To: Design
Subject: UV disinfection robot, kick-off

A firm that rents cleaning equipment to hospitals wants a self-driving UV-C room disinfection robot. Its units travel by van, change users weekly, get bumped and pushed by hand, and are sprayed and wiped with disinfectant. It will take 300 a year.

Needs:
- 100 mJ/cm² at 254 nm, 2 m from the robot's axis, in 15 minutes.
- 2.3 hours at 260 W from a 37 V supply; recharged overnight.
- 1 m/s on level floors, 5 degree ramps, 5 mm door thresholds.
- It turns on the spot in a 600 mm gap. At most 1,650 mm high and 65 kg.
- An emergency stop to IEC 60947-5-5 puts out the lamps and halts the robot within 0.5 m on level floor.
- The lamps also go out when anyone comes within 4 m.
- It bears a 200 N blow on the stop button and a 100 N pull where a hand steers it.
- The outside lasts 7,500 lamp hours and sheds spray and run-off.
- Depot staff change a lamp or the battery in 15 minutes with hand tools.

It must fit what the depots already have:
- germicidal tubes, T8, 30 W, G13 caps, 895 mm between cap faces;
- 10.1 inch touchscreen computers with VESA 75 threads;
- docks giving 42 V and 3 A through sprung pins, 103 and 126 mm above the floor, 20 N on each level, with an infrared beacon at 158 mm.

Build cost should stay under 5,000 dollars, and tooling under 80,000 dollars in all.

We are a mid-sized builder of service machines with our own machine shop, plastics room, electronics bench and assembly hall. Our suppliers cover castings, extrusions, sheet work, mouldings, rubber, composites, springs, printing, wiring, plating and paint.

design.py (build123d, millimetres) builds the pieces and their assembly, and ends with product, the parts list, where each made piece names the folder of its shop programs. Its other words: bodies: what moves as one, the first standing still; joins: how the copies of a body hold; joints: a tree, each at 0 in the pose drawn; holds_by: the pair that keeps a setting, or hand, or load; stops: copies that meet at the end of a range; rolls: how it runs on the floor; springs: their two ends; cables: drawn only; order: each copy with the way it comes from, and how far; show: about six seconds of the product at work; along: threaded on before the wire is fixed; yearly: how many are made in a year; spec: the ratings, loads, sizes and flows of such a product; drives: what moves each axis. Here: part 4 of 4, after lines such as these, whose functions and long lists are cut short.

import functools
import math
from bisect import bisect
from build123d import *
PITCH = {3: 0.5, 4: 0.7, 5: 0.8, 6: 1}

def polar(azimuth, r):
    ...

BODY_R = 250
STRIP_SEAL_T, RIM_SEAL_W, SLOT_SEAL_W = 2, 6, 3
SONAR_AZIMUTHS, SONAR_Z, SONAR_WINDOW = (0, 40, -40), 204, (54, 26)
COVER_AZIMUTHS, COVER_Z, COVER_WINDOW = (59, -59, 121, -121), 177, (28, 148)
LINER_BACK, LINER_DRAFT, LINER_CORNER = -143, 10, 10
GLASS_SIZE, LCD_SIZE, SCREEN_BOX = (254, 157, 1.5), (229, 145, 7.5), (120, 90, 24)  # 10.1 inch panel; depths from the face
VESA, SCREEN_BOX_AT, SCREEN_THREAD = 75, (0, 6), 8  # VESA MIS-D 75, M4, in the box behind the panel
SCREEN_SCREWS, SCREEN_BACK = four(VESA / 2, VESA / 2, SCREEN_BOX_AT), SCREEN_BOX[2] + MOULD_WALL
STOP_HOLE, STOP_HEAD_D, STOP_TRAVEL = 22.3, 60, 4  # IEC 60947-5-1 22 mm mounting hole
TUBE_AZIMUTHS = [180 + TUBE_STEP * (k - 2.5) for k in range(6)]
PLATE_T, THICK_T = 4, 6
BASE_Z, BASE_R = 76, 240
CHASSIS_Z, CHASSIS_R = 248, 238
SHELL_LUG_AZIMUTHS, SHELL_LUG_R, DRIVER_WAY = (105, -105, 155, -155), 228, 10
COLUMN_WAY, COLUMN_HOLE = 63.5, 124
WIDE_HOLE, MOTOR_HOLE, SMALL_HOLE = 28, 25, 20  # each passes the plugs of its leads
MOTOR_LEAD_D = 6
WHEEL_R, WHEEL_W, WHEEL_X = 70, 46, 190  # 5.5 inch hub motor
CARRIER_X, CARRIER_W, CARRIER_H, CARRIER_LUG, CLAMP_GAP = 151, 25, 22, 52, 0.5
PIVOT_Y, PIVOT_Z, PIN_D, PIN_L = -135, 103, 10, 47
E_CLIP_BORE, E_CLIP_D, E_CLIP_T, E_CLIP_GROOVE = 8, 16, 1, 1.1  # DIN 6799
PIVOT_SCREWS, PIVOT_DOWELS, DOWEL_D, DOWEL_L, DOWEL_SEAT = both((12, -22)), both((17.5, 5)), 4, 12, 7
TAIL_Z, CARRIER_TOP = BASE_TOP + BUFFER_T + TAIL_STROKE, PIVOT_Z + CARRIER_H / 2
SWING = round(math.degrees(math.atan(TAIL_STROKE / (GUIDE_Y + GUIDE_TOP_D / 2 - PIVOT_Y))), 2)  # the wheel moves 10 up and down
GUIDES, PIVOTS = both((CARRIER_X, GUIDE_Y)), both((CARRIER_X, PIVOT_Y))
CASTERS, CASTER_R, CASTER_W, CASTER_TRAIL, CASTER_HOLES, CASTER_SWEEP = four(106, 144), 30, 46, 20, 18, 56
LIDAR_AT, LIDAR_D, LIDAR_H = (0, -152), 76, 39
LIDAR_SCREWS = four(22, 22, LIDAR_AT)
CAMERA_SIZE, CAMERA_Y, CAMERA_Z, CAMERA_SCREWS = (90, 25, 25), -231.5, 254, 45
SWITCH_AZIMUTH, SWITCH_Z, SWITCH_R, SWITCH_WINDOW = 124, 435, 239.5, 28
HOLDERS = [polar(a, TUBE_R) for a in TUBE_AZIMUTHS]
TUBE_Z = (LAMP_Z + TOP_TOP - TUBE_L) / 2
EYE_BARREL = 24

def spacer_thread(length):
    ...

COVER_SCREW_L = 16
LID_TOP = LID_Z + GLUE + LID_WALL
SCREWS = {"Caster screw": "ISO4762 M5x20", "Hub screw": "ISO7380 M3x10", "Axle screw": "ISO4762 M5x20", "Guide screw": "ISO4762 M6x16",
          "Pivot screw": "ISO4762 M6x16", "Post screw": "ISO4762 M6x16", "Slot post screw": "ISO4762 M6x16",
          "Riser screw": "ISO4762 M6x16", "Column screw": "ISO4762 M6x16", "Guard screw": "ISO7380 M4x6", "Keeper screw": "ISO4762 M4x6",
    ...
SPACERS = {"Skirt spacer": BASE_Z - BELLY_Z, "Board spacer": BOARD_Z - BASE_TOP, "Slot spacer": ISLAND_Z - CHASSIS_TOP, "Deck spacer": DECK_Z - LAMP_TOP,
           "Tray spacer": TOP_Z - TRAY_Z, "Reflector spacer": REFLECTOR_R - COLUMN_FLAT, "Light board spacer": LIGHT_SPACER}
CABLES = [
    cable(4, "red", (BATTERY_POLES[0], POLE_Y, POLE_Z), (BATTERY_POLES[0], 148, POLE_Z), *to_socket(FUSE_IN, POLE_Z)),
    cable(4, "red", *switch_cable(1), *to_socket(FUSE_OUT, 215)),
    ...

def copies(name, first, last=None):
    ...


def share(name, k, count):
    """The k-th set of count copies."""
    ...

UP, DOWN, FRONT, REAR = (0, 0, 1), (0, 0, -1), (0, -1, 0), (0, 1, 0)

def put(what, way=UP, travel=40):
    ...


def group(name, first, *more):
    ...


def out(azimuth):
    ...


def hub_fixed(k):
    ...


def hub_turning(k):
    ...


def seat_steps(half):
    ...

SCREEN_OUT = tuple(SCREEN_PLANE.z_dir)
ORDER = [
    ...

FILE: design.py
    group("tower", "Lamp plate-1", put("Switch bracket-1", DOWN), put(copies("Bracket screw", 3, 4), DOWN), put("Main switch-1", out(SWITCH_AZIMUTH)), put("Switch nut-2", out(SWITCH_AZIMUTH + 180)),
          put("Brake release-1", out(SWITCH_AZIMUTH + 180)), put("Switch nut-3", out(SWITCH_AZIMUTH)),
          put(copies("Lamp holder", 1, 6), DOWN), put(copies("Holder screw", 1, 12), DOWN), put(copies("Deck spacer", 1, 6)), put([*copies("Deep grommet", 3, 4), "Deep column grommet-1"]),
          put("Column-1"), put(copies("Column screw", 1, 4), DOWN), put("@spine frame"), put(copies("Frame screw", 1, 2), DOWN)),
    put("@tower"), put(copies("Riser screw", 7, 12)),
    group("deck", "Deck-1", put(copies("Holder seal", 1, 6), DOWN), put(["Rim seal-1", "Column curb-1", "Spine seal-1"])), put("@deck", UP, 980), put(copies("Deck screw", 1, 6)),
    group("spine liner", "Spine liner-1", put("Grip-1", out(LINER_DRAFT - 90)), put("Grip-2", out(90 - LINER_DRAFT)), put(copies("Liner boss", 1, 3), FRONT, 80)),
    {"put": ["@spine liner"], "path": [[0, 0, 15], [0, 35, 0], [0, 0, 950]]}, put(copies("Liner screw", 1, 3), FRONT, 70),
    *[step for k in (0, 1) for step in (
        group(f"grip bar {k + 1}", f"Grip bar-{k + 1}", put(f"Clinch nut-{11 + k}", out(LINER_DRAFT - 90), 10), put(f"Clinch nut-{14 - k}", out(90 - LINER_DRAFT), 10)), put(f"@grip bar {k + 1}", FRONT, 80))],
    put(copies("Grip bar screw", 1, 4), FRONT, 70), put(copies("Grip screw", 1, 2), out(90 + LINER_DRAFT)), put(copies("Grip screw", 3, 4), out(-90 - LINER_DRAFT)),
    put(copies("Light board spacer", 1, 2), FRONT), put("Light board-1", FRONT), put(copies("Light board screw", 1, 2), FRONT),
    *[step for k, a in enumerate(TUBE_AZIMUTHS) for step in (
        put(share("Reflector spacer", k, 3), out(a)), put(f"Reflector-{k + 1}", UP, 940), put(f"Tube clip-{k + 1}", out(a)), put(share("Reflector screw", k, 3), out(a), 50))],
    group("cap", "Top plate-1", put(copies("Tray spacer", 1, 4), DOWN), put([*copies("Small grommet", 3, 4), "Column grommet-1"]), put("Cap tray-1", DOWN), put(copies("Tray screw", 1, 4), DOWN)),
    put("@cap"), put(copies("Column screw", 5, 8) + copies("Frame screw", 3, 4)),
    put(copies("Lamp holder", 7, 12)), put(copies("Holder screw", 13, 24)), put(copies("Presence sensor", 1, 4)), put(copies("Presence screw", 1, 8)),
    put(copies("Cap block", 1, 6)), put(copies("Block screw", 3, 8)), put(copies("Lid boss", 1, 4)), put(copies("Lid screw", 1, 4), DOWN), put(copies("Shell clip", 1, 4), FRONT, 90),
    group("screen", "Screen housing-1", put("Screen-1", SCREEN_OUT), put(copies("Screen strap", 1, 2), REAR),
          {"put": copies("Screen screw", 1, 4), "path": [[round(-12 * v, 3) for v in SCREEN_OUT], [0, 50, 0]]}),
    group("front shell", "Front shell-1", put("Shield-1", FRONT), put("Light guide-1", FRONT), put("@screen", FRONT, 90)),
    put("@front shell", FRONT, 260), put(copies("Block screw", 1, 2)),
    group("cap band", "Cap band-1", put("Rear camera-1", REAR), put("Sensor nut-1", FRONT), put("Warning LED-1", FRONT)), put("@cap band", UP, 60),
    group("lid", "Lid-1", put(copies("Lid boss", 5, 7), DOWN), put(["Stop switch-1", "Stop button-1"]), put("Switch nut-1", DOWN)), put("@lid", UP, 60),
    {"put": copies("Shell lug", 1, 4), "path": [[0, 0, 10], [0, 260, 0]]}, put(copies("Lug screw", 1, 4), DOWN, 75), put("Rear shell-1", REAR, 260),
    {"put": copies("Blanking plug", 1, 4), "path": [[0, 0, 10], [0, 260, 0]]},
    group("filter", "Filter drawer-1", {"put": ["Dust screen-1"], "path": [[0, 20, 0], [0, 0, -40]]}), put("@filter", REAR, 130),
    put("Skirt-1", DOWN, 120), put(copies("Skirt screw", 1, 8), DOWN, 60),
    put("Battery-1", REAR, 350), group("keeper", "Battery keeper-1", put("Battery pad-1", FRONT)), put("@keeper", REAR, 140), put(copies("Keeper screw", 1, 2)),
    group("lidar", "Lidar bracket-1", put("Depth camera-1", FRONT), put(copies("Camera screw", 1, 2), REAR), put("Camera bezel-1", FRONT), put(copies("Bezel screw", 1, 2), REAR),
          put("Lidar-1"), put(copies("Lidar screw", 1, 4), DOWN)),
    {"put": ["@lidar"], "path": [[0, 0, -45], [0, -160, 0]]}, put(copies("Lidar bracket screw", 1, 4), DOWN),
    group("front drum", "Front drum-1", *seat_steps(0),
          *[step for k, a in enumerate(SONAR_AZIMUTHS) for step in (put(f"Sonar bezel-{k + 1}", out(a + 180)), put(f"Sonar-{k + 1}", out(a + 180)), put(share("Sonar screw", k, 2), out(a + 180)))]),
    put("@front drum", FRONT, 260),
    group("contacts", "Contact holder-1", put(copies("Contact", 1, 2), REAR), put(copies("Contact screw", 1, 2), out(90)), put(copies("Contact screw", 3, 4), out(-90)), put("Dock receiver-1", FRONT)),
    group("rear drum", "Rear drum-1", *seat_steps(1), put("@contacts", FRONT)),
    put("@rear drum", REAR, 260),
    *[step for k, a in enumerate(COVER_AZIMUTHS) for step in (put(share("Cover screw", k, 2), out(a)), put(f"Side cover-{k + 1}", out(a)))],
    *[{"put": [f"UV tube-{k + 1}", *share("Tube cap", k, 2)], "turn": {"at": [x, y, TUBE_Z], "axis": UP, "angle": 90},
       "path": [[*polar(a, 28), 0], [math.copysign(42, x), 68, 0], [math.copysign(100, x), 0, 0]] if y < 0 else [[*polar(a, 150), 0]]}
      for k, (a, (x, y)) in enumerate(zip(TUBE_AZIMUTHS, HOLDERS))],
]


def tapped(d, spots, start, end, pitch=None, male=False):
    return [{"male": male, "d": d, "pitch": pitch or PITCH[d], "from": [x, y, start], "to": [x, y, end]} for x, y in spots]


def made(name, material, finish, **more):
    return {name: {"folder": name.lower().replace(" ", "_"), "material": material, "finish": finish, **more}}


def bought(name, sold_as, material, finish, grams, **more):
    return {name: {"bought": sold_as, "material": material, "finish": finish, "grams": grams, **more}}


WHITE, GREY, DARK, BLACK, SEAL = "#f0eff4 paint", "#66666c paint", "#45464a paint", "#141416 plastic", "#55565a rubber"
UV_WHITE, UV_GREY, UV_BLACK = (f"{colour} UV-C barrier paint" for colour in ("#f0eff4", "#66666c", "#202124"))
STEEL, ALLOY, BAR = "mild steel S235", "aluminium 5052-H32", "free-cutting steel 11SMnPb30"
HUB = "hub motor 5.5 inch 36 V 150 W, direct drive, 0.7 N m/A, 1 ohm, with Hall sensors and 1024 line encoder"
CASTER = "twin-wheel plate caster 60 mm with ball-race swivel"
TUBE = "UV-C germicidal lamp T8 G13 30 W 254 nm"
STOP = "emergency stop switch 22 mm, 60 mm mushroom, twist release, two NC contacts 24 V 3 A"
CENTRE = [(0, 0)]
PIECES = [
    *[made(name, STEEL, "zinc steel") for name in ("Base plate", "Chassis plate", "Post", "Battery guard", "Battery keeper", "Lidar bracket")],
    *[made(name, ALLOY, "aluminium") for name in ("Ballast tray", "Lamp plate", "Top plate", "Spine frame", "Speaker bracket", "Switch bracket", "Screen strap", "Grip bar")],
    *[made(name, BAR, "zinc steel") for name in ("Slot post", "Riser", "Guide")],
    made("Spring", "spring steel", "blackened steel"), made("Pivot pin", "stainless steel 303", "steel"),
    *[made(name, "aluminium 6061-T6", "aluminium") for name in ("Carrier", "Axle cap", "Pivot block")],
    made("Column", "aluminium 6063-T6", "aluminium"), made("Reflector", ALLOY, "#dfe6ec polished aluminium"),
    made("Skirt", "ABS", DARK), made("Slot liner", "ABS", BLACK),
    *[made(name, "ABS", WHITE) for name in ("Front drum", "Rear drum", "Slot roof")],
    *[made(name, "ABS", UV_WHITE) for name in ("Front shell", "Rear shell", "Cap band")],
    *[made(name, "ABS", UV_GREY) for name in ("Deck", "Spine liner", "Cap tray")],
    *[made(name, "ABS", GREY) for name in ("Lid", "Shield")],
    made("Lid boss", "ABS", "white plastic"), made("Liner boss", "ABS", "white plastic"), made("Light guide", "acrylic", "#45dff0 plastic"),
    made("Side cover", "ABS", WHITE), made("Sonar bezel", "ABS", "#66666c plastic"), made("Screen housing", "ABS", "#202124 plastic"), made("Grip", "ABS", UV_BLACK),
    *[made(name, "ABS", "white plastic") for name in ("Shell clip", "Shell lug", "Cover seat", "Cap block")],
    made("Camera bezel", "PA12", DARK), made("Contact holder", "PA12", "white plastic"), made("Filter drawer", "PA12", BLACK),
    *[made(name, "foam", SEAL) for name in ("Holder seal", "Lidar seal", "Column curb", "Spine seal", "Fan seal")], made("Dust screen", "foam", "black rubber"),
    made("Contact", "brass C260", "gold"), made("Power board", "FR4", "green plastic"), made("Light board", "FR4", "white plastic"),
    bought("Hub axle", HUB, "steel", "steel", 130), bought("Hub stator", HUB, "electrical steel", "steel", 580), bought("Hub winding", HUB, "copper", "copper", 270),
    bought("Hub encoder", HUB, "FR4", "green plastic", 10), bought("Hub bearing inner ring", HUB, "steel", "steel", 6), bought("Hub bearing outer ring", HUB, "steel", "steel", 12),
    bought("Hub rotor", HUB, "aluminium", "black paint", 620), bought("Hub magnets", HUB, "steel", "nickel", 110), bought("Hub cover", HUB, "aluminium", "black paint", 130),
    bought("Hub flux ring", HUB, "steel", "steel", 125), bought("Hub code ring", HUB, "ferrite", "black plastic", 30),
    bought("Hub screw", HUB, "steel", "steel", 0.7), bought("Tyre", HUB, "rubber", "black rubber", 210),
    bought("Caster plate", CASTER, "steel", "zinc steel", 90),
    bought("Caster fork", CASTER, "PA6-GF30", "#303134 plastic", 60), bought("Caster wheels", CASTER, "PA6", "#3c3d40 plastic", 130),
    bought("Bush", "steel-backed PTFE flange bush 10 x 12 x 12", "steel", "steel", 4),
    bought("Rubber washer", "rubber washer 12 x 20 x 3", "rubber NBR", "black rubber", 0.8),
    bought("Battery", "lithium battery pack 37 V 20 Ah with protection board, thermistor, handle and shrouded poles", "ABS", "#2457a8 plastic", 5500),
    bought("Battery pad", "self-adhesive EPDM foam strip 24 x 10", "foam", "black rubber", 2),
    *[bought(f"{name} seal", f"self-adhesive closed-cell silicone foam strip {width} x {STRIP_SEAL_T}", "foam", SEAL, grams) for name, width, grams in (("Rim", RIM_SEAL_W, 5), ("Slot", SLOT_SEAL_W, 2.5))],
    bought("Blanking plug", f"snap-in blanking plug for a {DRIVER_WAY} mm hole", "PA6", BLACK, 0.4),
    bought("Motor driver", "two-channel hub motor servo driver 48 V 2 x 15 A, CAN, with enable input and a second phase socket for each motor", "aluminium", "black paint", 450),
    bought("Computer", "fanless x86 navigation computer 12 V 15 W, 32 GB, with gyro and wireless", "aluminium", "dark grey paint", 700),
    bought("Fuse holder", "bolt-down fuse holder with fuse 58 V 25 A", "PA6", BLACK, 35),
    bought("Main switch", "latching main switch 22 mm 48 V 25 A", "stainless steel", "steel", 35, threads=tapped(22, CENTRE, 0, -16, 1, True)),
    bought("Brake release", "latching push switch 22 mm, five NC contacts 48 V 10 A", "PA6", BLACK, 70, threads=tapped(22, CENTRE, 0, 8.5, 1, True)),
    bought("Drop sensor", "infrared time-of-flight drop sensor 5 V with canted face and JST PH socket, output on while it sees floor", "ABS", BLACK, 6),
    bought("Lidar", "2D lidar 905 nm 270 degrees 5 V 2 W", "PC", BLACK, 190, threads=tapped(3, [(x - LIDAR_AT[0], y - LIDAR_AT[1]) for x, y in LIDAR_SCREWS], 0, 7)),
    bought("Depth camera", "USB depth camera 5 V 2 W", "aluminium", BLACK, 72,
           threads=[{"male": False, "d": 3, "pitch": PITCH[3], "from": [x, CAMERA_SIZE[1] / 2, 0], "to": [x, CAMERA_SIZE[1] / 2 - 7, 0]} for x in (-CAMERA_SCREWS / 2, CAMERA_SCREWS / 2)]),
    bought("Sonar", "ultrasonic range sensor 40 kHz 5 V", "aluminium", "#8c8c92 plastic", 10),
    bought("Dock receiver", "infrared docking receiver 5 V", "PC", BLACK, 2),
    bought("Ballast", "electronic ballast 36 V DC for two 30 W T8 tubes", "aluminium", "white paint", 380),
    bought("Fan", "fan 80 x 25, 12 V 2 W", "PBT-GF30", BLACK, 80),
    bought("Speaker", "speaker 66 mm 4 ohm 3 W", "steel", "black paint", 110),
    bought("Lamp holder", "G13 twist-lock lamp holder 250 V 2 A, UV-stable", "PBT-GF30", "#c8cacc plastic", 10),
    bought("Tube clip", "T8 lamp clip", "stainless spring steel 301", "steel", 4, flexible=True),
    bought("UV tube", TUBE, "glass", "#4fe6fa plastic", 125), bought("Tube cap", TUBE, "aluminium", "aluminium", 6),
    bought("Presence sensor", "24 GHz radar presence sensor 12 V 0.6 W, 6 m, 120 degrees, with a 12 V output that goes off on presence or fault", "ABS", "white plastic", 25),
    bought("Rear camera", "USB camera in M16 barrel 5 V", "aluminium", BLACK, 14, threads=tapped(16, CENTRE, 0, -EYE_BARREL, 1, True)),
    bought("Screen", "10.1 inch touchscreen computer 12 V 8 W, VESA 75", "glass", "#0a0a0c plastic", 620, threads=tapped(4, SCREEN_SCREWS, -SCREEN_BOX[2], SCREEN_THREAD - SCREEN_BOX[2])),
    bought("Stop switch", STOP, "zinc", "chrome", 45, threads=tapped(22, CENTRE, 0, -16, 1, True)), bought("Stop button", STOP, "PC", "#c0282c plastic", 25),
    bought("Switch nut", "panel nut M22 x 1", "brass", "nickel", 9, threads=tapped(22, CENTRE, 0, 5, 1)),
    *[bought(f"{name} grommet", f"snap-in cable grommet for a {hole} mm hole in a {t} mm plate", "PA6", BLACK, grams) for name, hole, t, grams in (
        ("Small", SMALL_HOLE, PLATE_T, 1), ("Deep", SMALL_HOLE, THICK_T, 1), ("Wide", WIDE_HOLE, PLATE_T, 2), ("Column", COLUMN_WAY, PLATE_T, 4), ("Deep column", COLUMN_WAY, THICK_T, 5))],
    bought("Strain relief", f"split snap-in strain relief bushing for a {MOTOR_LEAD_D} mm cable in a {MOTOR_HOLE} mm hole", "PA6", BLACK, 4),
    bought("Cover screw", f"flanged button head screw M5 x {COVER_SCREW_L}", "steel", "zinc steel", 3.8, threads=tapped(5, CENTRE, 0, -COVER_SCREW_L, male=True)),
    {"Pivot clip": {"bought": f"DIN6799 {E_CLIP_BORE}"}, "Pivot dowel": {"bought": f"ISO2338 {DOWEL_D}x{DOWEL_L}"}},
    {"Caster nut": {"bought": "ISO7040 M5"}, "Shelf nut": {"bought": "ISO10511 M4"}, "Shelf stud": {"bought": "STUD M4x10"}},
    {"Sensor nut": {"bought": "ISO4035 M16x1"}, "Clinch nut": {"bought": "CLINCH M4"}, "Warning LED": {"bought": "LED 5", "finish": "grey plastic"}},
    {name: {"bought": standard} for name, standard in SCREWS.items() if name != "Hub screw"},
    {"Grip screw": {"bought": SCREWS["Grip screw"], "finish": "blackened steel"}},

    *[bought(name, f"hexagon spacer M4 x {length}, male-female", "brass", "nickel", round(0.33 * length, 1),
             threads=tapped(4, CENTRE, 0, -6, male=True) + tapped(4, CENTRE, length, length - spacer_thread(length))) for name, length in SPACERS.items()],
]
DRIVE_NAMES = ("left", "right")
CASTER_NAMES = ("front left", "front right", "rear left", "rear right")

product = {
    "name": "UV-C disinfection robot",
    "yearly": 300,
    "pieces": {name: piece for entry in PIECES for name, piece in entry.items()},
    "bodies": {
        "frame": ["Base plate-1"],
        **{f"{name} carrier": [f"Carrier-{k + 1}", f"Axle cap-{k + 1}", *share("Bush", k, 2), *share("Axle screw", k, 4), *hub_fixed(k)] for k, name in enumerate(DRIVE_NAMES)},
        **{f"{name} wheel": hub_turning(k) for k, name in enumerate(DRIVE_NAMES)},
        **{f"{name} fork": [f"Caster fork-{k + 1}"] for k, name in enumerate(CASTER_NAMES)},
        **{f"{name} caster": [f"Caster wheels-{k + 1}"] for k, name in enumerate(CASTER_NAMES)},
        "button": ["Stop button-1"],
    },
    "joins": [
        *[[bush, f"Carrier-{k + 1}", "press"] for k in (0, 1) for bush in share("Bush", k, 2)],
        *[[f"Pivot pin-{k}", f"Pivot block-{k}", "press"] for k in (1, 2)],
        *[[pin, "Base plate-1", "press"] for pin in copies("Pivot dowel", 1, 4)],
        # The rubber washers are stretched onto their guides
        *[[f"Rubber washer-{k + upper}", f"Guide-{k}", "press"] for k in (1, 2) for upper in (0, 2)],
        *[[copy, "Spine frame-1", "press"] for copy in copies("Clinch nut", 1, 10)],
        *[[f"Clinch nut-{nut}", f"Grip bar-{k + 1}", "press"] for k in (0, 1) for nut in (11 + k, 14 - k)],
        *[[copy, "Battery guard-1", "press"] for copy in copies("Shelf stud", 1, 8)],
        *[[copy, plate, "snap"] for plate, some in (
            ("Base plate-1", [*copies("Strain relief", 1, 2), *copies("Deep grommet", 1, 2)]),
            ("Chassis plate-1", [*copies("Wide grommet", 1, 2), "Small grommet-1"]), ("Ballast tray-1", [*copies("Wide grommet", 3, 4), "Small grommet-2"]),
            ("Lamp plate-1", [*copies("Deep grommet", 3, 4), "Deep column grommet-1"]), ("Top plate-1", [*copies("Small grommet", 3, 4), "Column grommet-1"])) for copy in some],
        *[[copy, cover, "glue"] for cover, some in (
            ("Battery keeper-1", ["Battery pad-1"]),
            ("Front drum-1", [*copies("Cover seat", 1, 2), *copies("Sonar bezel", 1, 3)]),
            ("Deck-1", ["Rim seal-1", *copies("Holder seal", 1, 6), "Column curb-1", "Spine seal-1"]), ("Slot liner-1", ["Slot seal-1", "Lidar seal-1"]), ("Slot roof-1", ["Fan seal-1"]),
            ("Rear drum-1", [*copies("Cover seat", 3, 4), "Contact holder-1"]), ("Contact holder-1", ["Dock receiver-1"]),
            ("Front shell-1", [*copies("Shell clip", 1, 4), *copies("Cap block", 1, 2), "Shield-1", "Screen housing-1"]), ("Shield-1", ["Light guide-1"]),
            ("Rear shell-1", copies("Shell lug", 1, 4)), ("Cap band-1", [*copies("Cap block", 3, 6), "Warning LED-1"]),
            ("Spine liner-1", [*copies("Grip", 1, 2), *copies("Liner boss", 1, 3)]), ("Lid-1", copies("Lid boss", 1, 7))) for copy in some],
        *[[clip, f"Riser-{k + 1}", "snap"] for k in (0, 1) for clip in share("Shell clip", k, 2)],
        *[[f"Side cover-{k}", f"Cover seat-{k}", "snap"] for k in range(1, 5)],
        *[[f"Pivot clip-{k}", f"Pivot pin-{k}", "snap"] for k in (1, 2)],
        *[[copy, "Slot liner-1", "snap"] for copy in copies("Blanking plug", 1, 4)],
        ["Dust screen-1", "Filter drawer-1", "press"], ["Filter drawer-1", "Slot roof-1", "snap"],
        *[[f"Tube clip-{k}", f"UV tube-{k}", "clamp"] for k in range(1, 7)],
    ],
    "joints": [
        *[joint for name, side in zip(DRIVE_NAMES, (1, -1)) for joint in (
            {"name": f"{name} suspension", "type": "hinge", "on": "frame", "moves": f"{name} carrier", "at": [side * CARRIER_X, PIVOT_Y, PIVOT_Z], "axis": [1, 0, 0], "range": [-SWING, SWING]},
            {"name": f"{name} wheel", "type": "hinge", "on": f"{name} carrier", "moves": f"{name} wheel", "at": [side * WHEEL_X, 0, WHEEL_R], "axis": [1, 0, 0]})],
        *[joint for name, (x, y) in zip(CASTER_NAMES, CASTERS) for joint in (
            {"name": f"{name} swivel", "type": "hinge", "on": "frame", "moves": f"{name} fork", "at": [x, y, BASE_Z - 8], "axis": UP},
            {"name": f"{name} caster", "type": "hinge", "on": f"{name} fork", "moves": f"{name} caster", "at": [x, y + math.copysign(CASTER_TRAIL, y), CASTER_R], "axis": [1, 0, 0]})],
        {"name": "stop", "type": "slide", "on": "frame", "moves": "button", "at": [0, 0, LID_TOP], "axis": DOWN, "range": [0, STOP_TRAVEL], "holds_by": ["Stop switch-1", "Stop button-1"]},
    ],
    "stops": [
        *[{"joint": f"{name} suspension", "at": way * SWING, "between": [f"Carrier-{k + 1}", f"Rubber washer-{k + washer}"]} for k, name in enumerate(DRIVE_NAMES) for way, washer in ((-1, 1), (1, 3))],
        *[{"joint": "stop", "at": end, "between": ["Stop button-1", "Stop switch-1"]} for end in (0, STOP_TRAVEL)],
    ],
    "springs": [{"copy": f"Spring-{k + 1}", "from": [f"{DRIVE_NAMES[k]} carrier", [x, y, CARRIER_TOP]], "to": ["frame", [x, y, CHASSIS_Z]]} for k, (x, y) in enumerate(GUIDES)],
    # The motors have no holding brake; they are braked by their shorted phases, which the brake release opens
    "drives": [{"joint": f"{name} wheel", "by": [f"Hub stator-{k + 1}", f"Hub magnets-{k + 1}"], "rated": 3, "peak": 8, "speed": 820, "brake": False} for k, name in enumerate(DRIVE_NAMES)],
    "rolls": {"along": FRONT, "wheels": [*[[f"{name} wheel", f"Tyre-{k + 1}"] for k, name in enumerate(DRIVE_NAMES)],
                                         *[[f"{name} caster", f"Caster wheels-{k + 1}"] for k, name in enumerate(CASTER_NAMES)]]},
    "cables": CABLES,
    "order": ORDER,
    "show": [
        {"light": True, "seconds": 1},
        {"light": False, "seconds": 0.1},
        {"move": {"roll": 60, "front left swivel": 180, "front right swivel": -180}, "seconds": 0.6},
        {"move": {"roll": 500}, "seconds": 1.1},
        {"move": {"roll": 560, "left suspension": 2.7, "right suspension": 2.7}, "seconds": 0.4},
        {"move": {"roll": 620, "left suspension": 0, "right suspension": 0}, "seconds": 0.4},
        {"move": {"roll": 900}, "seconds": 0.8},
        {"light": True, "seconds": 1.4},
        {"move": {"stop": STOP_TRAVEL}, "seconds": 0.4},
        {"light": False, "seconds": 0.4},
    ],
    "spec": {"size": [2 * BODY_R, 2 * BODY_R, 1490], "grams": 57000, "volts": 37, "watts": 260, "run_hours": 2.3, "mates": [["Screen housing-1", f"VESA {VESA}"]],
             "loads": [{"on": "Stop button-1", "newtons": 200, "way": DOWN}, {"on": "Grip-1", "newtons": 100, "way": REAR}]},
}
